We need a long rectangular vacuum slit valve for glass coating lines. It sits between two chambers and lets a flat carrier through, up to 1160 mm wide and 36 mm high. When it's shut, either chamber can be vented while the other stays at 1e-7 mbar, so it has to hold 1 bar both ways. The line evens out the pressures before opening. Total leak must stay under 1e-6 mbar l/s. Particles ruin the glass, so I don't want metal rubbing on the vacuum side. It gets baked at 120 °C. A stroke may take 2 s, and I want half a million cycles before the first service. If the air fails with the valve open or shut, it stays that way. Crews must be able to change the gate seal without moving the chambers.

The chambers exist already. Their openings are 1300 x 42 with 15 mm corners. M8 bolts come from inside each chamber: two rows of 14, pitch 100, rows 100 apart, centred on the opening. The flange seal runs outside them on a 1331 x 120 line with 12 mm corners, and its groove is ours. Two 10 mm locating pins sit 1378 apart, level with the opening's centre. The chambers roll up to the valve, which may take up to 120 mm between their faces, 1600 mm of length, 100 above the opening's centre and 450 below. Above that there's only the hoist. The line's hoist takes 95 kg. The host gives us 4.5 to 6 bar air from a five-port valve through two 6 mm tubes, and 24 V DC on a four-pin M12 cable. It wants open and closed signals back.

Plan on 60 a year. We're a normal vacuum equipment shop: milling, turning, grinding, sheet metal, welding, clean assembly and leak testing. Regular suppliers do castings, forgings, extrusions, heat treatment, plating, rubber, plastics, springs, bellows and electronics.

The designer's answer:

**What one bar does to a slot this long**

A seal just outside the opening runs on a line of 1308 x 50 mm. One bar on that area is 65,100 mm² x 0.1 MPa = 6.5 kN. From the seat side this force tries to lift the gate, so the drive must press harder than the seal alone needs. I plan on 9.9 kN of clamping, or 3.7 N per mm of seal, and estimate 12.4 kN on the drive with 1 bar from the seat side. That is the load case for everything below.

**Getting the gate out of the way within 120 mm**

A plain sliding gate is thin, but it drags its seal along the seat on every stroke. A flap needs depth: with walls of 21 mm, 120 mm leaves 78 inside, and the corner of a flap 70 high and 32 thick swings on a 77 mm radius before it has a seal or hinge. Wedges behind the gate would rub in the vacuum.

So the gate moves in an L. It rises 58 mm clear of the seat, then tilts onto it. The bead clears the seat by about 1.1 mm at its closest during lift, or 0.5 with the drive set fully toward the seat. All guides, cams and grease stay outside the vacuum. With only 100 mm above the opening's centre, the drive hangs below.

The body is 107 mm deep. Its slot centre lies 115 above the underside: 58 of lift, 34.5 of gate, 2.5 of clearance and 20 of floor. The body is milled from 6061-T6. The same shape in stainless would weigh about 85 kg, which leaves 10 for everything else.

**Two shafts and a gate that bends**

One central shaft would leave 665 mm of gate overhanging. Two shafts at x = ±166 leave 499, and since bending under an even load grows with the fourth power of length, the ends bend about a third as far. More shafts mean more bellows to leak.

The gate is 31.6 mm thick with a 22 mm rib behind. Its ends still bend away, so its face stands 2.2 mm further out there. The shafts are 316LN with 43 mm tails. At the lever's mouth, 6.2 kN x 152 mm gives 121 MPa nominal in bending.

A sliding shaft seal would carry air and grease into the vacuum, so each shaft has a welded bellows of 90 folds, 110.5 mm long open and 52.5 shut.

**One stroke that lifts, then clamps**

Separate lift and clamp cylinders need sequencing, and air alone would lose the clamp in an air failure. Instead, two pistons raise one crosspiece through 82 mm. Two springs on it, each preloaded about 225 N (49 mm x 4.6 N/mm), carry the levers, shafts and gate. After 58 mm the pivot rollers reach the ends of their grooves in the side frames. The crosspiece rises 24 mm more, and its rollers run up closed cam grooves in the levers, tilting them 2.3°. One flank clamps and the other pulls the gate off. The groove ends in a dwell that points at the pivot, so the seal's force does not drive it back.

The gate sits 167 mm above the pivot and the cam rollers 83 below it. At 12.4 kN the two cam rollers share 24.9 kN, and each pivot roller carries 18.7 kN. That calls for bought 52 mm yoke rollers, case-hardened 20MnCr5 levers and one-piece 42CrMo4 frames with hardened grooves.

Two 72 mm bores with 20 mm rods give 7515 mm² x 0.45 MPa = 3.38 kN at the lowest air pressure. I estimate the need at 2.5 kN. Bores of 63 would give 2.52 kN and leave nothing in hand. The rods float 1 mm each way in the crosspiece, which keeps the cams' side load out of their glands.

**Squeezing rubber through a springy drive**

The cams go 2.8 mm past first touch in the middle. About 1.3 mm of that squeezes the 6 mm bead, and the rest goes into play and bending. A metal stop would mark the seat, so there is none. Two eccentric pins shift the whole drive 0.6 mm either way and set the squeeze at each end.

**Staying put without air**

A sprung pin drops 3.8 mm into a catch on the crosspiece at each end of the stroke. Air for the next stroke passes through that pin's chamber and draws it back. Both pins, the air ways and the throttles share one manifold. It hangs from the cylinder alone, because the bottom plate moves with the frames under load.

**Making sixty a year**

At this volume I mill housings from plate and block and turn the round parts. Castings would need patterns and still need every seal face machined. Only the gate seal needs a mould: it is vulcanised to the gate, so it cannot peel out of a groove. Seat and seal lands are lapped. Panels and the lever tie are laser cut. Rollers, O-rings, fittings, plug, magnet and screws are bought, and springs and bellows are made to drawing.

**Building from the bonnet outwards**

The cylinder goes under the bonnet, then the side frames. The crosspiece, levers, springs and rollers are built on the bench and slid up into the frames' open grooves. Manifold, sensor board and bottom plate follow. The bellows units drop in from above, the setting pins go in, and the body is bolted on. Shafts pass down through the pocket into the levers, and the gate is screwed to them. Cover and panels come last.

**Check against the brief**

- Carrier 1160 x 36: met. The slot is 1300 x 42. With all guide play taken up, one end of the open gate can stand about 0.5 mm into it.
- Chamber pattern: met on both faces.
- Space: met, at 1430 long, 107 between faces, 90 above the slot's centre and 406 below, including the plug. The 44 mm left under it call for an angled cable socket.
- Mass, 95 kg: met on an estimate of 83 kg; weigh the first valve.
- 1 bar both ways at 1e-7 mbar: to be tested. The weak case is pressure from the seat side, where I expect only 15 to 17% squeeze.
- Total leak under 1e-6 mbar l/s: not shown. Air permeating some 9 m of FKM seals may alone exceed it. Work that out before release, and ask the buyer whether it counts.
- No metal rubbing in vacuum: met. The gate's rib clears the rear wall by 1.1 mm, or 0.5 with the drive set fully back, and the tilted shafts clear their bellows by 0.7. The bead itself shears by up to about 0.5 mm as the gate tilts home, so particles must be counted.
- Bake at 120 °C: to be tested. The drive gets hot too, so its rubber is FKM and its magnet samarium-cobalt. Its plug, fittings, board and grease still need checking for that heat. So does the stress in the shafts, as the aluminium gate grows 0.4 mm more between them than the steel tie.
- Stroke in 2 s: to be tested; 82 mm at 50 mm/s is 1.6 s.
- Half a million cycles: to be tested. Roller ratings must be checked in the catalogue, and fatigue worked out for the bellows and for the shafts where the levers grip them.
- Air at 4.5 to 6 bar: met on the estimated clamping force.
- Holding without air: met at both ends. A pin's play lets the crosspiece sink about 1 mm, which costs the shut bead under 0.01 mm. When air returns, the host must first feed the side that holds the gate, or the pin is drawn under load; the buyer has yet to confirm this.
- Seal change in place: met. Lift the cover, undo twelve screws and lift out the gate. The old seal is then vulcanised anew, so crews need an exchange gate.
- Signals: met, by two reed switches on the M12 plug.
- Sixty a year: met by the processes chosen.

Two trade-offs remain. Cylinder seals can only be changed with the drive off, and the throttles sit behind the front panel. Speed is set while the valve strokes, and with that panel off the crosspiece can crush a hand. So the front panel has two 9 mm holes in line with the throttles, and stays on while speed is set. They pass a 4 mm screwdriver, the widest that clears the lugs of the throttles' circlips, and open only onto the manifold. The back panel has none, as the lever tie passes 2 mm behind it.

A chamber rolled up to the valve leaves only 10 mm in front of that panel, so it must stand back while speed is set. The gate can crush a hand in an open slot too, so crews first bolt a plate over any slot that lies open, using the chamber bolts' threads.

design.py (build123d, millimetres) builds the pieces and their assembly, and ends with product, the parts list, where each made piece names the folder of its shop programs. Its other words: bodies: what moves as one, the first standing still; joins: how the copies of a body hold; joints: a tree, each at 0 in the pose drawn; after: joints that move first; holds_by: the pair that keeps a setting, or hand, or load; flexible: thin and springy; stops: copies that meet at the end of a range; couples: gears, screws, belts and cables; followers: pushed along until they touch; springs: their two ends; order: each copy with the way it comes from, and how far; show: about six seconds of the product at work; stands: false if it is held, hung or bolted down; mounted: what a wall, door or bench holds; pushed: stays until it is moved on; part_of: the larger machine; in_place: wound, tied or threaded where it sits; yearly: how many are made in a year; spec: the ratings, loads, sizes and flows of such a product; drives: what moves each axis; tools: tool points with their payload; harnesses: wires and cables with their ends, holds and runs, cut to length; tolerances: datums, sizes and fits that matter, by piece. Part 1 of 3:

FILE: design.py
"""Long rectangular vacuum slit valve: one gate on two shafts, lifted by air and clamped by cams. Drawn open."""
import math
from collections import namedtuple

from build123d import *


# x runs along the slot, +y points to the seat. Heights (_Z) count from the body's underside.
UP, DOWN, LEFT, RIGHT, FRONT, BACK = (0, 0, 1), (0, 0, -1), (-1, 0, 0), (1, 0, 0), (0, -1, 0), (0, 1, 0)
SIDES = (-1, 1)
Dovetail = namedtuple("Dovetail", "floor depth flank entry_d")  # a seal groove, and the hole where its cutter goes in
Washer = namedtuple("Washer", "outer bore thick")

# Metric screws, by size
PITCH = {3: 0.5, 4: 0.7, 5: 0.8, 6: 1, 8: 1.25, 10: 1.5, 12: 1.75}
CORE = {3: 2.5, 4: 3.3, 5: 4.2, 6: 5, 8: 6.8, 10: 8.5}
CLEARANCE = {3: 3.4, 4: 4.5, 5: 5.5, 6: 6.6, 8: 9, 10: 11}
CAP_HEAD = {3: (5.5, 2.5), 4: (7, 3), 5: (8.5, 4), 6: (10, 5), 8: (13, 6), 10: (16, 8)}  # head, key
CBORE_D = {6: 11, 10: 17.5}
CBORE_H = {6: 6.5, 10: 10.5}
TAP_DEPTH = {3: 8, 4: 10, 5: 10, 8: 16}
CSINK = 2.24  # ISO 10642 head, in diameters
POINT = 0.3  # a drill's point, in diameters
PLAY, TIGHT, BREAK = 0.05, 0.03, 0.5  # sliding fit, press fit, broken edge
EDGE = 0.25  # deburring chamfer on cut edges that a hand meets
DOWEL_D, DOWEL_L, DOWEL_SLOT = 8, 16, 12
PEG_D, PEG_L, PEG_IN, PEG_ROOM = 6, 16, 10, 7.5  # locating dowels: pressed length, and depth of the hole opposite
UNDERSIZE = 0.02  # of the stock reamers for pressed pins
RELIEF_DEPTH, RELIEF_L = 0.7, 2  # behind a thread of pitch 1
SEAL_LEAD = 30  # degrees, where an O-ring enters a bore
KEY_X, KEY_D = 6, 2.5  # holes for a pin spanner
ROOT_R, SHOULDER_R = 0.5, 0.8  # in the grooves and steps of hardened pins and of the piston rods

# Body and cover
BODY_L, BODY_W, BODY_H, COVER_T = 1430, 107, 188, 17
SLOT_L, SLOT_H, SLOT_R, SLOT_Z = 1300, 42, 15, 115
WALL = 21
SEAT_Y = BODY_W / 2 - WALL
POCKET_L, POCKET_R = 1380, 13
FLOOR_T, WELL_X, WELL_FLOOR_T = 20, 280, 15  # beyond the bonnet, the floor lies lower under the gate's ends
RECESS_X, RECESS_L, RECESS_H = 192, 130, 5
BOLT_PITCH, BOLT_COUNT, BOLT_ROWS, BOLT_DEPTH = 100, 14, 100, 12
BOLT_XS = [(i - (BOLT_COUNT - 1) / 2) * BOLT_PITCH for i in range(BOLT_COUNT)]
FLANGE_HOLES = [(x, SLOT_Z + s * BOLT_ROWS / 2) for s in SIDES for x in BOLT_XS]
LOCATOR_X, LOCATOR_D, LOCATOR_SLOT, LOCATOR_DEPTH = 689, 10, 14, 10
FLANGE_SEAL = (1331, 120, 12)  # centre line: length, height, corner radius
FLANGE_CORD = 4
FLANGE_GROOVE = Dovetail(floor=7.1, depth=3.2, flank=60, entry_d=7.5)
COVER_EDGE, COVER_END_Y, COVER_TAP = 7.5, 21, 11
COVER_SCREWS = [(x, s * (BODY_W / 2 - COVER_EDGE)) for s in SIDES for x in BOLT_XS]
COVER_SCREWS += [(s * (BODY_L / 2 - COVER_EDGE), t * COVER_END_Y) for s in SIDES for t in SIDES]
COVER_SEAL, COVER_CORD, COVER_GROOVE = (1394, 75, 18), 4, (5, 3.05)

# Motion: the gate is lifted, then tilted onto its seat
LIFT, CAM_RISE, TILT = 58, 24, 2.3
WIND_UP = 0.7  # degrees of the tilt that shafts, levers and frames give under the clamping force
LEAN = TILT - WIND_UP
STROKE = LIFT + CAM_RISE
GATE_ARM, CAM_ARM = 167, 83  # from the pivot up to the gate, and down to the cam rollers when it is clamped
GATE_Z = SLOT_Z - LIFT
PIVOT_Z = GATE_Z - GATE_ARM
AXLE_Z = PIVOT_Z - CAM_ARM - CAM_RISE

# Gate, about the shafts' plane and its own middle
GATE_L, GATE_H, GATE_T, GATE_R, GATE_FACE_Y, GATE_BEVEL = 1330, 70, 31.6, 12, 22.6, 17
RIB_T, RIB_H, RIB_FLAT_X, RIB_END_X = 22, 48, 480, 640
SEAL_LAND = 4  # from the slot's edge to the seal's centre line
GATE_SEAL = (SLOT_L + 2 * SEAL_LAND, SLOT_H + 2 * SEAL_LAND, SLOT_R + SEAL_LAND)
CAMBER = ((0, 0), (80, 0), (300, 0.45), (GATE_L / 2, 2.2))  # x, and how much further the face stands out there: the ends bend away from the seat
GATE_CLEAR = 2.5  # of the open gate, over the middle of the floor
HANDLE_X = 400
SOCKET_VENT = 2  # at each end of a shaft's head

SEAL_H, BEAD_R, BEAD_FLANK, BEAD_FOOT = 6, 0.8, 24, 0.3

# Shafts and bellows
SHAFT_X, SHAFT_D, TAIL_D, TAIL_L, TAIL_LEAD = 166, 46, 43, 44, (1, 4)  # the lead: across, along
CONE, CONE_R = 30, 5  # the shoulder: degrees from the axis, and its blend into the tail
CENTRE_D = 5  # the centre hole in the tail, of 60 degrees
CENTRE_H = CENTRE_D / 2 / math.tan(math.radians(30))
HEAD_L, HEAD_W, HEAD_H, HEAD_Y, HEAD_ROOT, HEAD_LEAD = 144, 38, 20, -3, 2, 1
HEAD_RADII = (6.5, 16)  # front and rear corners: unlike, so that the gate goes on one way round only
GATE_SCREW_PITCH, GATE_SCREW_Y, GATE_SCREW_L, SHAFT_TAP = 24, 3, 55, 18
GATE_SCREWS = [((i - 2.5) * GATE_SCREW_PITCH, GATE_SCREW_Y) for i in range(6)]
BELLOWS_OD, BELLOWS_ID, BELLOWS_PLY, BELLOWS_FOLDS, BELLOWS_FREE = 73, 53, 0.12, 90, 100
PLATE_L, PLATE_W, PLATE_T, PLATE_TAP = 122, 98, 4.9, 13
PLATE_SCREWS = [(s * 54, 0) for s in SIDES]
HAT_OD, HAT_ID, HAT_H, HAT_ROOM = 79, 76, 19.5, 1.5  # the flange's crown stands in the body's floor
PLATE_RING, PLATE_GROOVE = (86, 3), (4, 2.2)
LIP_T, LIP_W, LIP_RELIEF = 0.3, 1.5, 1.7  # the weld lips for the bellows' end diaphragms, and the step behind each
HUB_H = LIP_T + LIP_RELIEF
COLLAR_D, COLLAR_H, COLLAR_RING, COLLAR_RING_H, COLLAR_GROOVE = 51, 11, (43, 2.5), 4, (3.1, 1.95)
COLLAR_RELIEF_D, COLLAR_RELIEF_H, COLLAR_VENT_D, COLLAR_VENT_H = 44.5, 6.8, 1.5, 8.6

# Actuator housing
CORE_W, PANEL_T, PANEL_GAP = 82, 2, 0.5
BONNET_L, BONNET_T = 552, 22
LID_T, LID_ROOM = 14, 0.5  # the cylinder is let into the bonnet, whose middle is its lid
UPPER_X, LOWER_X, STEP_Z, STEP_H = 247.5, 239.5, -128, 8
BOTTOM_Z, BOTTOM_T = -259, 8
FLOOR_Z = BOTTOM_Z + BOTTOM_T
PANEL_INNER_X, PANEL_OUTER_X, PANEL_FOOT_X, PANEL_TAP = 83, 238, 214.5, 7.5
PANEL_TOP_SCREWS = [(s * x, z) for s in SIDES for x, z in ((PANEL_INNER_X, -10), (PANEL_OUTER_X, -18))]
PANEL_SIDE_Z = -118
PANEL_FOOT_SCREWS = [(s * x, BOTTOM_Z + BOTTOM_T / 2) for s in SIDES for x in (PANEL_INNER_X, PANEL_FOOT_X)]
PANEL_SCREWS = PANEL_TOP_SCREWS + [(s * PANEL_OUTER_X, PANEL_SIDE_Z) for s in SIDES] + PANEL_FOOT_SCREWS
# Two eccentric pins shift the bonnet toward the seat or away, and so set the gate seal's squeeze at each end
SETTING_X, SETTING_D, SETTING_THROW, SETTING_RIM_D, SETTING_RIM_H, SETTING_SLOT = 265, 10, 0.6, 13, 2, 2
SETTING_ROOM = 0.5  # the bonnet bolts' holes are so much wider than usual
INNER_BOLT_X, INNER_BOLT_Y, OUTER_BOLT_Y = 106, 14.5, 31
BONNET_BOLTS = [(s * x, t * y) for s in SIDES for x, y in ((INNER_BOLT_X, OUTER_BOLT_Y), (SETTING_X, INNER_BOLT_Y), (SETTING_X, OUTER_BOLT_Y)) for t in SIDES]
BONNET_DOWEL, BONNET_TAP, DOWEL_OUT = (0, -25), 13, 8
FRAME_X, FRAME_TAP = 205, 16
EDGE_BOLTS, END_BOLTS = ([(s * x, t * y) for s in SIDES for t in SIDES] for x, y in ((214, 31), (239, 21)))
FRAME_BOLTS = EDGE_BOLTS + END_BOLTS
# Hardened washers spread the bolts' preload on the bonnet. Their seats are slots: length along x, length along y, middle
BONNET_WASHER, BONNET_SEAT_W, BONNET_SEAT_H = Washer(16, 8.4, 3), 17, 6.5
FRAME_WASHER, FRAME_SEAT_W, FRAME_SEAT_H = Washer(18, 10.5, 1.6), 19, 12  # ISO 7092
BONNET_SEATS = [(BONNET_SEAT_W, 2 * OUTER_BOLT_Y + BONNET_SEAT_W, (s * SETTING_X, 0)) for s in SIDES]
BONNET_SEATS += [(2 * BONNET_SEAT_W, BONNET_SEAT_W, (s * (INNER_BOLT_X - BONNET_SEAT_W / 2), t * OUTER_BOLT_Y)) for s in SIDES for t in SIDES]
FRAME_SEATS = [(FRAME_SEAT_W, 3 * FRAME_SEAT_W, (x, y + math.copysign(FRAME_SEAT_W, y))) for x, y in EDGE_BOLTS]
FRAME_PEGS = [(s * 228, t * 34) for s in SIDES for t in SIDES]
FRAME_H = -BONNET_T - FLOOR_Z
FRAME_FOOT_X, FRAME_FOOT_Y = 226, 33.5
SIDE_HOLES = [(-33.5, z) for z in (-85, -35)]  # M5, for the host's earth lead and its clip

# Rollers: yoke rollers NUTR25, held by caps; the lower caps also guide the crosspiece along x
ROLLER_D, ROLLER_BORE, ROLLER_W, ROLLER_RACE = 52, 25, 25, 36
GROOVE_W, GROOVE_ROOT = ROLLER_D + PLAY, 4
PIN_D, PIN_IN, PIN_SHORT = ROLLER_BORE - UNDERSIZE, 30, 0.3  # a pin ends short of its roller, so that the cap clamps the ring
PIN_SEAT_D, PIN_L = PIN_D - TIGHT, PIN_IN + 2 * ROLLER_W - PIN_SHORT
SHIM_OD, SHIM_ID, SHIM_T = 40, 28, 1  # DIN 988; it bridges the fillet of a trunnion
CAP_D, CAP_T, CAP_GAP, CAP_SUNK = 36, 4, 0.5, 0.3  # the gap to the groove's floor; the screw's head lies under the face
GREASE_D, NIPPLE_L, NIPPLE_TAP = 2.5, 6, 8
PIN_GREASE = [PIN_IN + (i + 0.5) * ROLLER_W for i in range(2)]

# Levers and their tie, about the pivot
LEVER_IN_X, LEG_X, LEVER_X, LEVER_W, LEVER_TOP, CHEEK_BOTTOM, LEVER_R = 100, 180, 203, 72, 15, -45, 6.5
SHAFT_SEAT_H, SHAFT_SEAT_ROOT, SLIT_W, CLAMP_X, CLAMP_ZS = 68, 2, 2, 136, (0, -30)
TIE_X, TIE_IN_X, TIE_FOOT_X, TIE_Y, TIE_T, TIE_TOP, TIE_BOTTOM, TIE_ROOT = 145, 104, 114, 27, 12, -74, -88, 2
CAM_DWELL, CAM_SPARE = 0.5, 1  # of the roller's path, before and after the stroke's end
SQUEEZE_R, SQUEEZE_ANGLE = 70, 7.5  # the flat arc of that path, on which the seal is squeezed
CAM_PLAY = 0.6  # all on the side that doesn't clamp; the lift springs centre the rollers in the grooves' lower ends
LEVER_NIPPLE_X, TOE_RELIEF = 195, 2.5  # the toe is cut back, as it swings toward the front panel
# Two bronze pads on each lever run on the side frame, and keep the gate level within 0.16 degrees
PAD_D, PAD_GAP, PAD_STEM_D, PAD_STEM_L, PAD_Y, PAD_ZS = 8, 0.2, 4, 6, -30, (9, -133)
PAD_T = FRAME_X - PAD_GAP - LEVER_X
ROLLER_X = LEVER_X + SHIM_T
CAP_X = ROLLER_X + ROLLER_W
GROOVE_DEPTH = CAP_X + CAP_T + CAP_GAP - FRAME_X
FULCRUM_Z = PIVOT_Z + LIFT - PLAY / 2
COLLAR_Z = PIVOT_Z + LEVER_TOP
BELLOWS_Z, BELLOWS_TOP = COLLAR_Z + HUB_H, HAT_H - HUB_H
BELLOWS_L = BELLOWS_TOP - BELLOWS_Z

# Roller block: crosspiece and springs
CROSS_Z, CROSS_T, CROSS_X, CROSS_BACK, CROSS_R = FLOOR_Z + 2, 24, ROLLER_X - ROLLER_W, 39, 6.5
WAIST_X, WAIST_FRONT, NOTCH_X, WING_X = 90, -16, 37.5, 102
BOSS_X, BOSS_W, BOSS_H, BOSS_ROOT, BOSS_NIPPLE_X = 137.5, 44, 50, 2, 144
LEG_BOTTOM = CROSS_Z - PIVOT_Z
SPRING_X, SPRING_OD, SPRING_WIRE, SPRING_COILS, SPRING_L, SPRING_FREE = 119, 30, 3.2, 12, 80, 129
SPRING_SEAT_D, SPRING_SEAT_H = 31, 3
SPRING_Z = PIVOT_Z + CHEEK_BOTTOM + SPRING_SEAT_H - SPRING_L

# Twin cylinder
BORE_X, BORE_D, ROD_D, ROD_NOSE, ROD_NOSE_L, ROD_FLATS, ROD_FLAT_H, ROD_TAP = 54, 72, 20, 12, 12, 17, 4.5, 19
SPIGOT_D, ROD_FLOAT, ROD_END_PLAY, ROD_WEB, ROD_POCKET_D = 14, 1, 0.05, 10, 28  # the rods float in the crosspiece, so no side load reaches their glands
END_PLAY_BAND = ROD_END_PLAY / 2  # end play lets the crosspiece rock, so each spigot is faced to suit its web and washers
THRUST_OD, THRUST_T, WASHER_OD, WASHER_ID, WASHER_T = 26, 1.5, 23, 8.4, 4
UPPER_THRUST_OD, UPPER_THRUST_ID = 30, 16  # its bore clears the spigot's root; both washers' linings face the web
SPIGOT_L = ROD_END_PLAY + ROD_WEB + 2 * THRUST_T
ROD_Z = CROSS_Z + CROSS_T + THRUST_T + ROD_END_PLAY
PISTON_D, PISTON_T, END_GAP = 71.6, 12, 1.5
BLOCK_L, BLOCK_W, BLOCK_H, ROD_COVER_T = 194, CORE_W, STROKE + PISTON_T + 2 * END_GAP, 14
BLOCK_Z = -LID_T - BLOCK_H
ROD_COVER_Z = BLOCK_Z - ROD_COVER_T
PISTON_Z = BLOCK_Z + END_GAP
ROD_L = PISTON_Z - ROD_Z
MIDDLE_SCREW = (0, 8)
BLOCK_SCREWS = [(s * 90, t * 26) for s in SIDES for t in SIDES] + [MIDDLE_SCREW]
BLOCK_PEGS, BORE_LEAD = [(s * 92, s * 35.5) for s in SIDES], 1
ROD_COVER_PEGS = [(x, -y) for x, y in BLOCK_PEGS]
BLOCK_TAP, BLOCK_SEAL_D, BLOCK_CORD, BLOCK_GROOVE = 14, 77, 2, (2.7, 1.5)  # the grooves lie in the bonnet and the rod cover
BLOCK_SEAL = (2 * BORE_X + BLOCK_SEAL_D, BLOCK_SEAL_D, BLOCK_SEAL_D / 2)
CHANNEL_Y, CHANNEL_W, CHANNEL_H, BRANCH_W, RISER_X = -7, 8, 2.5, 6, 15.5
PORT_RING, PORT_GROOVE_W, RING_SEAT_H = (9, 2), 2.7, 1.5
PISTON_RING, PISTON_RING_H, PISTON_GROOVE_W = (67, 3), 8, 4
BAND_ID, BAND_W, BAND_H = 69, 2.5, 1.8
BUMPER_OD, BUMPER_ID, BUMPER_T = 50, 38, 4
SPANNER_X, SPANNER_D = 13, 4
GLAND_D, GLAND_L, GLAND_RIM_D, GLAND_RIM_H, GLAND_SEAT_D = 28, 26, 32, 3, 33
GLAND_RING, GLAND_RING_H, GLAND_GROOVE_W = (25, 2), -8, 2.7
ROD_RING, ROD_RING_H, ROD_GROOVE = (20, 2.5), -17, (3.3, 2.1)
WIPER_D, WIPER_W, WIPER_H = 24, 2.5, -23

# Under the bottom plate: air fittings (G1/8, ISO 228), signal plug (M12 A-coded) and buffer cups
ROW_Y, PORT_X, PLUG_X, CUP_X = -31, 16.5, 65, 192
PORT_THREAD, PORT_PITCH, FITTING_D, FITTING_L, FITTING_NOSE, TUBE_D = 9.73, 0.907, 11.5, 19, 6, 6
PLUG_THREAD, PLUG_PITCH, PLUG_BODY_D, PLUG_BODY_L, PLUG_L, PLUG_NOSE = 12, 1, 16, 15, 32, 8
CUP_D, CUP_H, CUP_THREAD, BUFFER_D, BUFFER_L = 20, 20, 14, 10, 25
CUPS = [(s * CUP_X, t * ROW_Y) for t in (1, -1) for s in SIDES]
BOTTOM_PORTS = [(x, y, CUP_THREAD, 1) for x, y in CUPS] + [(PLUG_X, ROW_Y, PLUG_THREAD, PLUG_PITCH)]  # x, y, thread, pitch
AIR_PORTS = [(s * PORT_X, ROW_Y) for s in SIDES]
BASE = PLUG_L - BOTTOM_Z  # the body's underside over the floor

# Air manifold with end locks and throttles. It hangs from the rod cover alone, and its port plate stands free in a notch of the
# bottom plate, which springs 0.4 toward the seat under the clamping force. Depths count from its front face
MANIFOLD_L, MANIFOLD_Y, MANIFOLD_W, MANIFOLD_H = 64, -40, 34, ROD_COVER_Z - FLOOR_Z
LUG_SPAN, LUG_W, LUG_T, LUG_TAP = 84, 30, 8, 9.5
NECK_DEPTH, NECK_H, NECK_R = 6, 9.5, 6.5
LUG_SCREWS = [(s * 37, y) for s in SIDES for y in (-34, -15)]
FOOT_SCREWS = [(0, -33), (0, -17)]
PORT_PLATE_R, PORT_PLATE_GAP = 5, 1.5
AIR_D, AIR_STEP_D = 5.5, 6  # long air ways are drilled from both ends, in two sizes, so that the halves meet without a lip
AIR_Y, FOOT_RING, FOOT_RING_Y = -22, (18, 2), -27.5
CATCH_L, CATCH_H, CATCH_T, CATCH_GROOVE, CATCH_RAMP, CATCH_SCREW_X = 62, 28, 8, (10, 4.5), (7, 30), 26
CATCH_KEY, KEYWAY = (41, 9.85, 3), (42, 10, 3.5)  # length, width, height
CATCH_Y = MANIFOLD_Y + MANIFOLD_W + 1
CATCH_SEAT_Y = CATCH_Y + CATCH_T
LOCK_Z = CROSS_Z + CATCH_H / 2
LOCKS = [(PORT_X, LOCK_Z), (-PORT_X, LOCK_Z + STROKE)]  # open end, freed by closing air; shut end, freed by opening air
LOCK_BORE, LOCK_DEPTH, LOCK_TRAVEL, LOCK_PISTON_T, LOCK_STOP_D, LOCK_PIN_D, LOCK_BITE = 22, 20, 5, 5, 18, 8, 3.8
LOCK_THREAD, LOCK_THREAD_L, LOCK_PLUG_L, LOCK_KEY_X, VENT_D = 26, 4, 6, 9.5, 2
LOCK_RING, STEM_RING, STEM_RING_DEPTH, LOCK_SQUEEZE = (18, 2), (5, 1.5), 28.5, 0.2  # greased, and squeezed lightly, so that they drag little
LOCK_ROOT_D, STEM_ROOT_D = (bore - 2 * (ring[1] - LOCK_SQUEEZE) for bore, ring in ((LOCK_BORE, LOCK_RING), (LOCK_PIN_D, STEM_RING)))
LOCK_SPRING_OD, LOCK_SPRING_WIRE, LOCK_SPRING_COILS, LOCK_SPRING_L, LOCK_SPRING_FREE = 14, 1.5, 4.5, 17, 26  # 53 N locked, 82 N drawn back
LOCK_SPRING_DEPTH, LOCK_POCKET_D = 1.5, 15.5
THROTTLE_Z, THROTTLE_THREAD, THROTTLE_HEAD_L, THROTTLE_TRAVEL, THROTTLE_SUNK = ROD_COVER_Z - 7.5, 10, 3.5, 3, 2
THROTTLE_RING, THROTTLE_RING_DEPTH, THROTTLE_TAP = (5.5, 1.5), 11.2, 8.2
THROTTLE_L, THROTTLE_SLOT = AIR_Y - MANIFOLD_Y - THROTTLE_SUNK, 1.5
DRIVER_HOLE_D = 9  # in the front panel, for the screwdriver that sets a throttle
CLIP_BORE, CLIP_OD, CLIP_ID, CLIP_T, CLIP_GROOVE_W, CLIP_GAP = 11, 11.4, 8.4, 1, 1.1, 3  # circlip DIN 472 and its groove
LOCK_PORT = (LOCK_THREAD, LOCK_THREAD_L + BREAK, LOCK_BORE, LOCK_DEPTH)  # thread, its length, sealing bore, its depth
THROTTLE_PORT = (THROTTLE_THREAD, THROTTLE_TAP, LOCK_PIN_D, THROTTLE_SUNK + THROTTLE_L + THROTTLE_TRAVEL)
RUN_OUT = 1.5  # of the taps in these ports
LOCK_BACK = LOCK_PLUG_L + LOCK_TRAVEL
LOCK_POCKET_H = LOCK_SPRING_DEPTH + LOCK_SPRING_L - LOCK_BACK
BOTTOM_SCREWS = [(s * FRAME_FOOT_X, t * FRAME_FOOT_Y) for s in SIDES for t in SIDES]

# Position signals: a magnet in the crosspiece, two reed switches a stroke apart on a board
MAGNET_D, MAGNET_H, MAGNET_AT = 6, 3, (42, -11.5)
MAGNET_SEAT_H = MAGNET_H + 0.3  # it lies clear under the rim of a thrust washer
BOARD_L, BOARD_W, BOARD_T, BOARD_Y, SPACER_L, BOARD_TAP = STROKE + 22, 22, 1.6, -29, 10, 10
BOARD_X = MANIFOLD_L / 2 + SPACER_L
BOARD_Z = CROSS_Z + CROSS_T - MAGNET_H / 2 + STROKE / 2
HEADER_U, REED_U, BOARD_HOLE_D = -3, 8, 3.2  # across the board
BOARD_HOLES = [(-4, s * 24) for s in SIDES]


# Features

def turned(outline):
    """A solid of revolution about z from (radius, z) corners."""
    with BuildPart() as part:
        with BuildSketch(Plane.XZ):
            with BuildLine():
                Polyline(*outline, close=True)
            make_face()
        revolve(axis=Axis.Z)
    return part.part


def symmetric(half, rounded=(), radius=0):
    """An outline from the corners of its right half; those named are rounded."""
    with BuildSketch() as outline:
        Polygon(*half, *[(-x, y) for x, y in reversed(half)], align=None)
        if rounded:
            fillet([v for v in outline.vertices() if (round(abs(v.X), 1), round(v.Y, 1)) in rounded], radius)
    return outline.sketch


def rim_edges(plate):
    """The outlines of a flat plate's two faces."""
    return [edge for face in plate.faces().filter_by(Axis.Z) for edge in face.outer_wire().edges()]


def sink(places, way, outline):
    """Cuts a round hole of (radius, depth) steps at each place."""
    tool = turned([(0, 0), *outline] + ([(0, outline[-1][1])] if outline[-1][0] else []))
    with Locations(*[Plane(origin=place, z_dir=way) for place in places]):
        add(tool, mode=Mode.SUBTRACT)


def hole_mouth(d, lead, angle=45):
    return [(d / 2 + lead, 0), (d / 2, lead / math.tan(math.radians(angle)))] if lead else [(d / 2, 0)]


def bored(places, way, d, depth, lead=0, angle=45):
    sink(places, way, [*hole_mouth(d, lead, angle), (d / 2, depth)])


def drilled(places, way, d, depth):
    sink(places, way, [(d / 2, 0), (d / 2, depth), (0, depth + POINT * d)])


def tapped(places, way, m, depth=None, lead=0):
    depth = depth or TAP_DEPTH[m]
    core, floor = CORE[m] / 2, depth + 2 * PITCH[m]
    sink(places, way, [*hole_mouth(m, lead), (m / 2, depth), (core, depth), (core, floor), (0, floor + POINT * CORE[m])])


def peg_seats(places, way):
    drilled(places, way, PEG_D - UNDERSIZE, PEG_IN + BREAK)


def peg_holes(places, way):
    drilled(places, way, PEG_D + PLAY, PEG_ROOM)


def counterbored(places, way, m, depth, lead=0):
    head, shank = CBORE_D[m] / 2, CLEARANCE[m] / 2
    sink(places, way, [*hole_mouth(CBORE_D[m], lead), (head, CBORE_H[m]), (shank, CBORE_H[m]), (shank, depth)])


def countersunk(places, way, m, depth):
    head, shank = CSINK * m / 2, CLEARANCE[m] / 2
    sink(places, way, [(head, 0), (shank, head - shank), (shank, depth)])


def washer_seats(seats, z, amount):
    """Cuts round-ended seats into the face at that height."""
    with BuildSketch(Plane.XY.offset(z)) as slots:
        for length, width, middle in seats:
            with Locations(middle):
                SlotOverall(max(length, width), min(length, width), rotation=90 * (width > length))
    extrude(slots.sketch, amount=amount, mode=Mode.SUBTRACT)


def ring_groove(inner_d, outer_d, z, width, root=0):
    """Cuts a groove about z, with its middle at that height, and that radius in its inner corners."""
    with BuildSketch(Plane.XZ) as section:
        with Locations((inner_d / 2, z)):
            Rectangle((outer_d - inner_d) / 2, width, align=(Align.MIN, Align.CENTER))
        if root:
            fillet(section.vertices().group_by(Axis.X)[0], root)
    revolve(section.sketch, Axis.Z, mode=Mode.SUBTRACT)


def seal_face(line, grow=0):
    """What a seal's centre line encloses, grown all round."""
    length, height, radius = line
    with BuildSketch() as face:
        if radius < height / 2:
            RectangleRounded(length + 2 * grow, height + 2 * grow, radius + grow)
        else:
            SlotOverall(length + 2 * grow, height + 2 * grow)
    return face.sketch.face()


def face_groove(plane, line, width, depth):
    """Cuts a plain seal groove into the face that lies in the plane."""
    with BuildSketch(plane) as band:
        add(seal_face(line, width / 2))
        add(seal_face(line, -width / 2), mode=Mode.SUBTRACT)
    extrude(band.sketch, amount=-depth, mode=Mode.SUBTRACT)


def entry_place(line, groove):
    """Where the dovetail cutter goes in: at one corner, outside the sealing line."""
    length, height, radius = line
    out = (radius + (groove.entry_d - mouth_width(groove)) / 2 - BREAK) * math.cos(math.radians(45))
    return length / 2 - radius + out, radius - height / 2 - out


def mouth_width(groove):
    return groove.floor - 2 * groove.depth / math.tan(math.radians(groove.flank))


def along_seal(section, line):
    """Sweeps a section round a seal line."""
    with BuildPart() as ring:
        with BuildSketch(Plane.YZ):
            with Locations((line[1] / 2, 0)):
                add(section)
        sweep(path=seal_face(line).outer_wire())
    return ring.part


def dovetail_groove(plane, line, groove):
    """Cuts a dovetail seal groove and its entry hole into the face that lies in the plane. The lips are broken, so that they don't cut the ring."""
    with BuildSketch() as section:
        with Locations((0, -groove.depth)):
            Trapezoid(groove.floor, groove.depth + BREAK, groove.flank, align=(Align.CENTER, Align.MIN))
        RegularPolygon(mouth_width(groove) / 2 + EDGE, 4)
    room = along_seal(section.sketch, line)
    with Locations(plane):
        add(room, mode=Mode.SUBTRACT)
    bored([plane.from_local_coords(entry_place(line, groove))], -plane.z_dir, groove.entry_d, groove.depth, EDGE)


def cord_ring(line, cord):
    """A large O-ring as it lies in its groove."""
    with BuildSketch() as section:
        Circle(cord / 2)
    return along_seal(section.sketch, line)


def o_ring(bore, cord):
    with BuildPart() as part:
        Torus((bore + cord) / 2, cord / 2)
    return part.part


def outside(ring):
    return ring[0] + 2 * ring[1]


def tube(outer_d, inner_d, length):
    with BuildPart() as part:
        with BuildSketch():
            Circle(outer_d / 2)
            if inner_d:
                Circle(inner_d / 2, mode=Mode.SUBTRACT)
        extrude(amount=length)
    return part.part


def socket_screw(m, length, head, key, key_depth):
    """A shank along -z under a head of (radius, z) corners, with a hexagon socket."""
    top, tip = head[-1][1], min(0.12 * m, 0.6)
    with BuildPart() as part:
        add(turned([(0, -length), (m / 2 - tip, -length), (m / 2, tip - length), *head, (0, top)]))
        with BuildSketch(Plane.XY.offset(top)):
            RegularPolygon(key / 2, 6, major_radius=False)
        extrude(amount=-key_depth, mode=Mode.SUBTRACT)
    return part.part


def cap_screw(m, length):
    r, key = CAP_HEAD[m][0] / 2, CAP_HEAD[m][1]
    return socket_screw(m, length, [(m / 2, 0), (r, 0), (r, 0.9 * m), (0.9 * r, m)], key, 0.55 * m)


def countersunk_screw(length):
    return socket_screw(5, length, [(2.5, -3.1), (5.6, 0)], 3, 2)


def nipple_ports(places):
    """Cuts an M6 thread for a grease nipple into a front face, and its way to the middle."""
    bored(places, BACK, 6, NIPPLE_TAP)
    drilled(places, BACK, CORE[6], CORE[6] / 2 - places[0][1])


# Vacuum side

def make_body():
    with BuildPart() as part:
        with BuildSketch():
            Rectangle(BODY_L, BODY_W)
        extrude(amount=BODY_H)
        with BuildSketch(Plane.XY.offset(FLOOR_T)):
            RectangleRounded(POCKET_L, 2 * SEAT_Y, POCKET_R)
        extrude(amount=BODY_H, mode=Mode.SUBTRACT)
        with BuildSketch(Plane.XY.offset(WELL_FLOOR_T)):
            with Locations(*[(s * (POCKET_L / 2 + WELL_X) / 2, 0) for s in SIDES]):
                RectangleRounded(POCKET_L / 2 - WELL_X, 2 * SEAT_Y, POCKET_R)
        extrude(amount=FLOOR_T - WELL_FLOOR_T, mode=Mode.SUBTRACT)
        # The substrate's slot, and the recesses for the bellows flanges
        with BuildSketch(Plane.XZ):
            with Locations((0, SLOT_Z)):
                RectangleRounded(SLOT_L, SLOT_H, SLOT_R)
            with Locations(*[(s * RECESS_X, 0) for s in SIDES]):
                Rectangle(RECESS_L, 2 * RECESS_H)
        extrude(amount=BODY_W, both=True, mode=Mode.SUBTRACT)
        # The outer edges, the pocket's rim and the slot's four mouths are broken
        outer = [edge for axis in (Axis.Y, Axis.Z) for side in (0, -1) for edge in part.edges().group_by(axis)[side]]
        chamfer([*outer, *part.edges(Select.LAST).filter_by(Plane.XZ)], EDGE)
        # Chamber flanges, whose threads also take lifting eyes
        for s in SIDES:
            y, inward = s * BODY_W / 2, (0, -s, 0)
            flange = Plane(origin=(0, y, SLOT_Z), x_dir=RIGHT, z_dir=(0, s, 0))
            dovetail_groove(flange, FLANGE_SEAL, FLANGE_GROOVE)
            tapped([(x, y, z) for x, z in FLANGE_HOLES], inward, 8, BOLT_DEPTH, EDGE)
            bored([(LOCATOR_X, y, SLOT_Z)], inward, LOCATOR_D, LOCATOR_DEPTH, EDGE)
            with BuildSketch(flange):
                with Locations((-LOCATOR_X, 0)):
                    SlotOverall(LOCATOR_SLOT, LOCATOR_D)
            extrude(amount=-LOCATOR_DEPTH, mode=Mode.SUBTRACT)
            chamfer(part.edges(Select.LAST).group_by(Axis((0, 0, 0), inward))[0], EDGE)
        face_groove(Plane.XY.offset(BODY_H), COVER_SEAL, *COVER_GROOVE)
        tapped([(x, y, BODY_H) for x, y in COVER_SCREWS], DOWN, 6, COVER_TAP)
        # Room for the bellows flanges' brims and crowns
        with BuildSketch():
            with Locations(*[(s * SHAFT_X, 0) for s in SIDES]):
                SlotOverall(PLATE_L + 2 * HAT_ROOM, PLATE_W + 2 * HAT_ROOM)
        extrude(amount=RECESS_H, mode=Mode.SUBTRACT)
        bored([(s * SHAFT_X, 0, 0) for s in SIDES], UP, HAT_OD + 2 * HAT_ROOM, HAT_H + HAT_ROOM)
        # Bonnet bolts, and slots for the bonnet's dowel and setting pins
        tapped([(x, y, 0) for x, y in BONNET_BOLTS], UP, 8, BONNET_TAP)
        with BuildSketch():
            with Locations(*[(s * SETTING_X, 0) for s in SIDES]):
                SlotOverall(DOWEL_SLOT, DOWEL_D + PLAY)
            with Locations(BONNET_DOWEL):
                SlotOverall(DOWEL_SLOT, DOWEL_D + PLAY, rotation=90)
        extrude(amount=DOWEL_OUT + 2, mode=Mode.SUBTRACT)
    return part.part


def make_cover():
    with BuildPart() as part:
        with BuildSketch():
            Rectangle(BODY_L, BODY_W)
        extrude(amount=COVER_T)
        chamfer(part.edges(), EDGE)
        counterbored([(x, y, COVER_T) for x, y in COVER_SCREWS], DOWN, 6, COVER_T, EDGE)
    return part.part


def gate_face_line():
    """The cambered face, seen from above."""
    return sorted((s * x, GATE_FACE_Y + rise) for s in SIDES for x, rise in CAMBER[1:])


def gate_sole():
    """The open gate leans back; this plane of its underside then lies level."""
    return Plane(Rot(-LEAN, 0, 0) * Pos(0, 0, FLOOR_T + GATE_CLEAR - GATE_Z))


def gate_blank():
    """The gate without its sockets and holes."""
    back, front = GATE_FACE_Y - GATE_T, GATE_FACE_Y + SEAL_H
    underside = Plane.XY.offset(-GATE_H / 2)
    with BuildPart() as part:
        with BuildSketch(Plane.XZ.offset(-front)):
            RectangleRounded(GATE_L, GATE_H, GATE_R)
        extrude(amount=front - back)
        with BuildSketch(underside):
            Polygon(*gate_face_line(), (GATE_L / 2, front), (-GATE_L / 2, front), align=None)
            with Locations(*[(s * GATE_L / 2, back) for s in SIDES]):
                RegularPolygon(GATE_BEVEL, 4)
        extrude(amount=GATE_H, mode=Mode.SUBTRACT)
        # A rib makes the back thickest in the middle
        with BuildSketch(underside):
            Polygon((-RIB_END_X, back), (-RIB_FLAT_X, back - RIB_T), (RIB_FLAT_X, back - RIB_T), (RIB_END_X, back), align=None)
        extrude(amount=RIB_H)
        split(bisect_by=gate_sole())
    return part.part


def head_outline(length=HEAD_L, width=HEAD_W - PLAY):
    with BuildSketch() as outline:
        with Locations((0, HEAD_Y)):
            Rectangle(length, width)
        for side, radius in zip((0, -1), HEAD_RADII):
            fillet(outline.vertices().group_by(Axis.Y)[side], radius)
    return outline.sketch


def socket_outline():
    """Longer than a shaft's head, so that it traps no gas."""
    return head_outline(HEAD_L + 2 * SOCKET_VENT, HEAD_W)


def make_gate():
    with BuildPart() as part:
        add(gate_blank())
        # The sockets' floors are screwed down on the shafts' heads
        with BuildSketch(Plane.XY.offset(-GATE_H / 2)):
            with Locations(*[(s * SHAFT_X, 0) for s in SIDES]):
                add(socket_outline())
        extrude(amount=HEAD_H, mode=Mode.SUBTRACT)
        counterbored([(s * SHAFT_X + x, y, GATE_H / 2) for s in SIDES for x, y in GATE_SCREWS], DOWN, 10, GATE_H)
        # Threads for the handles that lift it out of the pocket
        tapped([(s * HANDLE_X, 0, GATE_H / 2) for s in SIDES], DOWN, 8)
    return part.part


def make_gate_seal():
    """About the middle of the gate's face. The bead is wider than high, so it can't fold over, and it keeps the gate's metal off the seat."""
    apex = SEAL_H - BEAD_R + BEAD_R / math.sin(math.radians(BEAD_FLANK))
    root = (apex - BEAD_FOOT) * math.tan(math.radians(BEAD_FLANK))
    with BuildSketch() as section:
        Polygon((-root, BEAD_FOOT), (-root, 0), (root, 0), (root, BEAD_FOOT), (0, apex), align=None)
        fillet(section.vertices().sort_by(Axis.Y)[-1], BEAD_R)
    ring = along_seal(section.sketch, GATE_SEAL)
    slopes = [math.degrees(math.atan2(b[1] - a[1], b[0] - a[0])) for a, b in zip(CAMBER, CAMBER[1:])]
    with BuildPart() as part:
        add(ring)
        for (x, rise), before, slope in zip(CAMBER[1:], slopes, slopes[1:]):
            mitre = Plane(Pos(x, 0, rise) * Rot(0, -(before + slope) / 2, 0) * Plane.YZ.location)
            split(bisect_by=mitre, keep=Keep.BOTTOM)
            with BuildPart():
                with Locations(Pos(x, 0, rise) * Rot(0, -slope, 0) * Pos(-x, 0, 0)):
                    add(ring)
                split(bisect_by=mitre)
        split(bisect_by=Plane.YZ)
        mirror(about=Plane.YZ)
    return part.part


def head_top():
    """The head leans back, so that the clamped gate lies flat on its seat."""
    return Plane(Pos(0, 0, GATE_ARM) * Rot(LEAN, 0, 0) * Pos(0, 0, HEAD_H - GATE_H / 2))


def cone_height(d):
    """Where the shaft's shoulder has that diameter, over the collar's underside."""
    return COLLAR_H - (SHAFT_D - d) / 2 / math.tan(math.radians(CONE))


def stem_section():
    """A plain tail with a lead-in for the collar's O-ring, a blended shoulder that holds the collar on the lever, and a fillet under the head."""
    tail, stem, neck, (across, along) = (TAIL_D - PLAY) / 2, SHAFT_D / 2, GATE_ARM - GATE_H / 2, TAIL_LEAD
    foot = (tail, LEVER_TOP + cone_height(2 * tail))
    with BuildSketch() as section:
        with BuildLine():
            Polyline((stem + HEAD_ROOT, neck), (0, neck), (0, -TAIL_L), (tail - across, -TAIL_L), (tail, along - TAIL_L), foot,
                     (stem, LEVER_TOP + COLLAR_H), (stem, neck - HEAD_ROOT))
            RadiusArc((stem, neck - HEAD_ROOT), (stem + HEAD_ROOT, neck), HEAD_ROOT)
        make_face()
        fillet(section.vertices().sort_by_distance(foot)[0], CONE_R)
    return section.sketch


def make_shaft():
    """About the pivot."""
    top = head_top()
    with BuildPart() as part:
        with BuildSketch(top):
            add(head_outline())
        extrude(amount=-HEAD_H - HEAD_ROOT)
        split(bisect_by=Plane.XY.offset(GATE_ARM - GATE_H / 2))
        chamfer(part.faces().sort_by(Axis.Z)[-1].edges(), HEAD_LEAD)
        with BuildSketch(Plane.XZ):
            add(stem_section())
        revolve(axis=Axis.Z)
        sink([(0, 0, -TAIL_L)], UP, [(CENTRE_D / 2, 0), (0, CENTRE_H)])
        # The head's flanks run out into the stem
        with BuildSketch(Plane(origin=top.origin, x_dir=top.y_dir, z_dir=RIGHT)):
            with Locations(*[(HEAD_Y + s * (HEAD_W - PLAY + SHAFT_D) / 2, 0) for s in SIDES]):
                RectangleRounded(SHAFT_D, 2 * (HEAD_H + 2 * HEAD_ROOT), HEAD_ROOT)
        extrude(amount=SHAFT_D, both=True, mode=Mode.SUBTRACT)
        tapped([top.from_local_coords(p) for p in GATE_SCREWS if abs(p[0]) < SHAFT_D / 2], -top.z_dir, 10, SHAFT_TAP)
        bored([top.from_local_coords(p) for p in GATE_SCREWS if abs(p[0]) > SHAFT_D / 2], -top.z_dir, 10, 2 * HEAD_H)  # M10
    return part.part


def make_bellows():
    return tube(BELLOWS_OD, BELLOWS_ID, BELLOWS_L)


def make_bellows_flange():
    """A hat: its brim seals under the body, and the bellows reaches up into its crown.
    The lip has the bore of the last diaphragm, so that the two edges lie flush in the open mouth and are welded from above."""
    mouth, inner, outer = BELLOWS_ID / 2, HAT_ID / 2, HAT_OD / 2
    with BuildPart() as part:
        with BuildSketch():
            SlotOverall(PLATE_L, PLATE_W)
            Circle(inner, mode=Mode.SUBTRACT)
        extrude(amount=PLATE_T)
        chamfer(rim_edges(part), EDGE)
        add(turned([(inner, 0), (outer, 0), (outer, HAT_H), (mouth + LIP_W, HAT_H), (mouth + LIP_W, BELLOWS_TOP + LIP_T),
                    (mouth, BELLOWS_TOP + LIP_T), (mouth, BELLOWS_TOP), (inner, BELLOWS_TOP)]))
        ring_groove(PLATE_RING[0], PLATE_RING[0] + 2 * PLATE_GROOVE[0], PLATE_T, 2 * PLATE_GROOVE[1])
        countersunk([(x, y, PLATE_T) for x, y in PLATE_SCREWS], DOWN, 5, PLATE_T)
    return part.part

def make_bellows_collar():
    """Its hub, with the shaft's seal, stands inside the bellows. A vented relief clears the blend under the shaft's shoulder."""
    bore, relief, hub, lip = TAIL_D / 2, COLLAR_RELIEF_D / 2, COLLAR_D / 2, BELLOWS_OD / 2
    with BuildPart() as part:
        add(turned([(bore, BREAK), (bore + BREAK, 0), (lip, 0), (lip, HUB_H), (hub, HUB_H), (hub, COLLAR_H), (SHAFT_D / 2, COLLAR_H),
                    (relief, cone_height(COLLAR_RELIEF_D)), (relief, COLLAR_RELIEF_H + relief - bore), (bore, COLLAR_RELIEF_H)]))
        ring_groove(TAIL_D - 1, TAIL_D + 2 * COLLAR_GROOVE[1], COLLAR_RING_H, COLLAR_GROOVE[0])
        ring_groove(BELLOWS_OD - 2 * LIP_W, HAT_ID, LIP_RELIEF / 2, LIP_RELIEF)
        bored([(0, 0, COLLAR_VENT_H)], RIGHT, COLLAR_VENT_D, lip)
    return part.part


# Actuator housing

def make_bonnet():
    """About the middle of its top face."""
    with BuildPart() as part:
        with BuildSketch():
            Rectangle(BONNET_L, CORE_W)
            with Locations(*[(s * SHAFT_X, 0) for s in SIDES]):
                Circle(HAT_ID / 2, mode=Mode.SUBTRACT)
        extrude(amount=-BONNET_T)
        lid = Plane(origin=(0, 0, -LID_T), x_dir=RIGHT, z_dir=DOWN)
        with BuildSketch(lid):
            Rectangle(BLOCK_L + 2 * LID_ROOM, CORE_W)
        extrude(amount=BONNET_T, mode=Mode.SUBTRACT)
        face_groove(lid, BLOCK_SEAL, *BLOCK_GROOVE)
        drilled([(*BONNET_DOWEL, 0)], DOWN, DOWEL_D - UNDERSIZE, DOWEL_L - DOWEL_OUT + BREAK)
        pins = [(s * SETTING_X, 0, 0) for s in SIDES]
        bored(pins, DOWN, SETTING_D, BONNET_T)
        bored(pins, DOWN, SETTING_RIM_D + BREAK, SETTING_RIM_H)
        washer_seats(BONNET_SEATS, -BONNET_T, BONNET_SEAT_H)
        bored([(x, y, 0) for x, y in BONNET_BOLTS], DOWN, CLEARANCE[8] + SETTING_ROOM, BONNET_T)
        peg_holes([(x, y, -BONNET_T) for x, y in FRAME_PEGS] + [(x, y, -LID_T) for x, y in BLOCK_PEGS], UP)
        washer_seats(FRAME_SEATS, 0, -FRAME_SEAT_H)
        bored([(x, y, 0) for x, y in END_BOLTS], DOWN, FRAME_SEAT_W, FRAME_SEAT_H)
        bored([(x, y, 0) for x, y in FRAME_BOLTS], DOWN, CLEARANCE[10], BONNET_T)
        counterbored([(x, y, 0) for x, y in BLOCK_SCREWS], DOWN, 6, BONNET_T)
        tapped([(s * SHAFT_X + x, y, 0) for s in SIDES for x, y in PLATE_SCREWS], DOWN, 5, PLATE_TAP)
        for s in SIDES:
            tapped([(x, s * CORE_W / 2, z) for x, z in PANEL_TOP_SCREWS], (0, -s, 0), 4, PANEL_TAP)
    return part.part


def setting_pin_blank(top=DOWEL_OUT):
    r, rim = (SETTING_D - PLAY) / 2, SETTING_RIM_D / 2
    return turned([(0, -BONNET_T), (r - BREAK, -BONNET_T), (r, BREAK - BONNET_T), (r, -SETTING_RIM_H), (rim, -SETTING_RIM_H), (rim, top), (0, top)])


def make_setting_pin():
    """About the bonnet's top face; the body keeps its rim in. It is turned from below while the bonnet bolts are slack, and its slot shows the throw."""
    with BuildPart() as part:
        add(setting_pin_blank(-2 * PLAY))
        with BuildSketch(Plane.XY.offset(DOWEL_OUT)):
            with Locations((SETTING_THROW, 0)):
                Circle(DOWEL_D / 2)
        extrude(amount=-DOWEL_OUT - 2 * PLAY)
        chamfer(part.edges().sort_by(Axis.Z)[-1], BREAK)
        with Locations((0, 0, -BONNET_T)):
            Box(SETTING_D, SETTING_SLOT, 2 * SETTING_SLOT, mode=Mode.SUBTRACT)
    return part.part


def roller_way():
    """The groove for the pivot and guide rollers, under the bonnet. Its upper end is the fulcrum; below it is open."""
    with BuildSketch() as way:
        with Locations((0, FULCRUM_Z + BONNET_T - FRAME_H / 2)):
            SlotCenterToCenter(FRAME_H, GROOVE_W, rotation=90)
    return way.sketch


def make_side_frame():
    """About the top of its inner face; +x points out."""
    upper, lower, step = UPPER_X - FRAME_X, LOWER_X - FRAME_X, STEP_Z + BONNET_T
    with BuildPart() as part:
        with BuildSketch(Plane.XZ):
            Polygon((0, 0), (0, -FRAME_H), (lower, -FRAME_H), (lower, step - STEP_H), (upper, step), (upper, 0), align=None)
        extrude(amount=CORE_W / 2, both=True)
        # The rollers run in the frame itself
        with BuildPart(mode=Mode.SUBTRACT) as groove:
            with BuildSketch(Plane.YZ):
                add(roller_way())
            extrude(amount=GROOVE_DEPTH)
            fillet(groove.edges().group_by(Axis.X)[-1], GROOVE_ROOT)
        tapped([(upper, y, z + BONNET_T) for y, z in SIDE_HOLES], LEFT, 5)
        tapped([(x - FRAME_X, y, 0) for x, y in FRAME_BOLTS if x > 0], DOWN, 10, FRAME_TAP)
        peg_seats([(x - FRAME_X, y, 0) for x, y in FRAME_PEGS if x > 0], DOWN)
        tapped([(FRAME_FOOT_X - FRAME_X, s * FRAME_FOOT_Y, -FRAME_H) for s in SIDES], UP, 5)
        for s in SIDES:
            tapped([(PANEL_OUTER_X - FRAME_X, s * CORE_W / 2, PANEL_SIDE_Z + BONNET_T)], (0, -s, 0), 4, PANEL_TAP)
    return part.part


def bottom_outline():
    """Notched for the port plate"""
    corner = (MANIFOLD_L / 2 + PORT_PLATE_GAP, MANIFOLD_Y + MANIFOLD_W + PORT_PLATE_GAP)
    half = [corner, (corner[0], -CORE_W / 2), (LOWER_X, -CORE_W / 2), (LOWER_X, CORE_W / 2)]
    return symmetric(half, [corner], PORT_PLATE_R + PORT_PLATE_GAP)


def make_bottom_plate():
    with BuildPart() as part:
        extrude(bottom_outline(), amount=BOTTOM_T)
        countersunk([(x, y, 0) for x, y in BOTTOM_SCREWS], UP, 5, BOTTOM_T)
        for x, y, d, _ in BOTTOM_PORTS:
            bored([(x, y, 0)], UP, d, BOTTOM_T)
        for s in SIDES:
            tapped([(x, s * CORE_W / 2, z - BOTTOM_Z) for x, z in PANEL_FOOT_SCREWS], (0, -s, 0), 4, PANEL_TAP)
    return part.part


def panel_outline():
    half = [(LOWER_X, BOTTOM_Z), (LOWER_X, STEP_Z - STEP_H), (UPPER_X, STEP_Z), (UPPER_X, -PANEL_GAP)]
    return symmetric(half)


def make_back_panel():
    """Flat; y is the height under the body."""
    with BuildPart() as part:
        with BuildSketch():
            add(panel_outline())
            with Locations(*PANEL_SCREWS):
                Circle(CLEARANCE[4] / 2, mode=Mode.SUBTRACT)
        extrude(amount=PANEL_T)
        chamfer(rim_edges(part), EDGE)
    return part.part


def make_front_panel():
    """It stays on while the throttles are set through its two holes. The back panel has none, as the lever tie moves close behind it."""
    with BuildPart() as part:
        add(make_back_panel())
        bored([(s * PORT_X, THROTTLE_Z, PANEL_T) for s in SIDES], DOWN, DRIVER_HOLE_D, PANEL_T, EDGE)
    return part.part


def make_buffer_cup():
    """About its shoulder; the nose is M14 x 1."""
    r, nose, top = CUP_D / 2, CUP_THREAD / 2, BOTTOM_T - BREAK
    with BuildPart() as part:
        add(turned([(0, -CUP_H), (r - BREAK, -CUP_H), (r, BREAK - CUP_H), (r, 0), (nose, 0), (nose, top - BREAK), (nose - BREAK, top), (0, top)]))
        ring_groove(CUP_THREAD - 2 * RELIEF_DEPTH, CUP_D, RELIEF_L / 2, RELIEF_L)
        bored([(0, 0, CROSS_Z - BOTTOM_Z)], DOWN, BUFFER_D, BUFFER_L)
        drilled([(s * KEY_X, 0, -CUP_H) for s in SIDES], UP, KEY_D, KEY_D)  # for a pin spanner
    return part.part


# Levers and roller block

def lever_outline():
    """A cheek for the shaft, and a leg for the cam."""
    crook = (LEG_X, CHEEK_BOTTOM)
    with BuildSketch() as outline:
        Polygon((LEVER_IN_X, LEVER_TOP), (LEVER_IN_X, CHEEK_BOTTOM), crook, (LEG_X, LEG_BOTTOM), (LEVER_X, LEG_BOTTOM), (LEVER_X, LEVER_TOP), align=None)
        fillet(outline.vertices().sort_by_distance(crook)[0], LEVER_R)
    return outline.sketch


def cam_groove():
    """A closed groove: one flank clamps, the other draws the gate off its seat. A steep arc and a flat one lead into a dwell that points at the pivot."""
    slant = math.radians(TILT) + CAM_PLAY / 2 / CAM_ARM
    down = Vector(math.sin(slant), -math.cos(slant))
    with BuildSketch() as groove:
        with BuildLine():
            dwell = Line(down * (CAM_ARM - CAM_SPARE), down * (CAM_ARM + CAM_DWELL))
            flat = JernArc(dwell @ 1, down, SQUEEZE_R, -SQUEEZE_ANGLE)
            TangentArc(flat @ 1, (0, (CAM_PLAY - PLAY) / 2 - CAM_ARM - CAM_RISE), tangent=flat % 1)
            offset(amount=(ROLLER_D + CAM_PLAY) / 2)
        make_face()
    return groove.sketch


def make_right_lever():
    """About the pivot, midway between the levers."""
    end = CAP_X - PIN_SHORT
    with BuildPart() as part:
        with BuildSketch(Plane.XZ):
            add(lever_outline())
        extrude(amount=LEVER_W / 2, both=True)
        with BuildSketch(Plane.YZ.offset(LEG_X)):
            add(cam_groove())
            Polygon((-LEVER_W / 2, -CAM_ARM), (-LEVER_W / 2, LEG_BOTTOM), (TOE_RELIEF - LEVER_W / 2, LEG_BOTTOM), align=None)
        extrude(amount=LEVER_X - LEG_X, mode=Mode.SUBTRACT)
        # The pivot roller's trunnion, with its grease way
        with BuildSketch(Plane.YZ.offset(LEVER_X)):
            Circle(PIN_D / 2)
        extrude(amount=end - LEVER_X)
        root, tip = part.edges(Select.LAST).filter_by(GeomType.CIRCLE).sort_by(Axis.X)
        fillet(root, SHIM_T)
        chamfer(tip, BREAK)
        bored([(end, 0, 0)], LEFT, 5, TAP_DEPTH[5])  # M5
        drilled([(end, 0, 0)], LEFT, CORE[5], end - LEVER_NIPPLE_X)
        bored([(ROLLER_X + ROLLER_W / 2, 0, 0)], UP, GREASE_D, PIN_D)
        nipple_ports([(LEVER_NIPPLE_X, -LEVER_W / 2, 0)])
        # The shaft's seat is slit; two screws draw it shut against the tie, which lies in a step behind
        bored([(SHAFT_X, 0, LEVER_TOP)], DOWN, TAIL_D, SHAFT_SEAT_H, BREAK)
        fillet(part.edges(Select.LAST).filter_by(GeomType.CIRCLE).group_by(Axis.Z)[0], SHAFT_SEAT_ROOT)
        with BuildSketch(Plane.XY.offset(LEVER_TOP)):
            Rectangle(2 * SHAFT_X, SLIT_W)
            with Locations((0, TIE_Y + LEVER_W / 2)):
                RectangleRounded(2 * (TIE_X + TIE_ROOT), LEVER_W, TIE_ROOT)
        extrude(amount=CHEEK_BOTTOM - LEVER_TOP, mode=Mode.SUBTRACT)
        counterbored([(CLAMP_X, -LEVER_W / 2, z) for z in CLAMP_ZS], BACK, 10, LEVER_W)
        bored([(SPRING_X, 0, CHEEK_BOTTOM)], UP, SPRING_SEAT_D, SPRING_SEAT_H)
        drilled([(LEVER_X, PAD_Y, z) for z in PAD_ZS], LEFT, PAD_STEM_D, PAD_STEM_L + 2 * BREAK)
    return part.part


def make_left_lever():
    with BuildPart() as part:
        add(make_right_lever())
        mirror(about=Plane.YZ, mode=Mode.REPLACE)
    return part.part


def make_guide_pad():
    """About its shoulder; the stem is pressed into a lever."""
    r, stem = PAD_D / 2, (PAD_STEM_D + TIGHT) / 2
    return turned([(0, -PAD_STEM_L), (stem - BREAK / 2, -PAD_STEM_L), (stem, 2 * BREAK - PAD_STEM_L), (stem, 0), (r, 0),
                   (r, PAD_T - BREAK), (r - BREAK, PAD_T), (0, PAD_T)])


def tie_outline():
    half = [(TIE_FOOT_X, TIE_BOTTOM), (TIE_X, CHEEK_BOTTOM), (TIE_X, LEVER_TOP), (TIE_IN_X, LEVER_TOP), (TIE_IN_X, TIE_TOP)]
    return symmetric(half, half, LEVER_R)


def make_lever_tie():
    """Flat; y is the height over the pivot. It passes under the cylinder, and holds the levers in line while the gate is out."""
    with BuildPart() as part:
        extrude(tie_outline(), amount=TIE_T)
        bored([(s * CLAMP_X, z, 0) for s in SIDES for z in CLAMP_ZS], UP, 10, TIE_T)  # M10
    return part.part


def crosspiece_outline():
    half = [(NOTCH_X, CATCH_SEAT_Y), (NOTCH_X, WAIST_FRONT), (WAIST_X, WAIST_FRONT), (WING_X, -BOSS_W / 2), (CROSS_X, -BOSS_W / 2),
            (CROSS_X, BOSS_W / 2), (BOSS_X, BOSS_W / 2), (WING_X, CROSS_BACK)]
    return symmetric(half, [half[i] for i in (0, 2, 6)], CROSS_R)
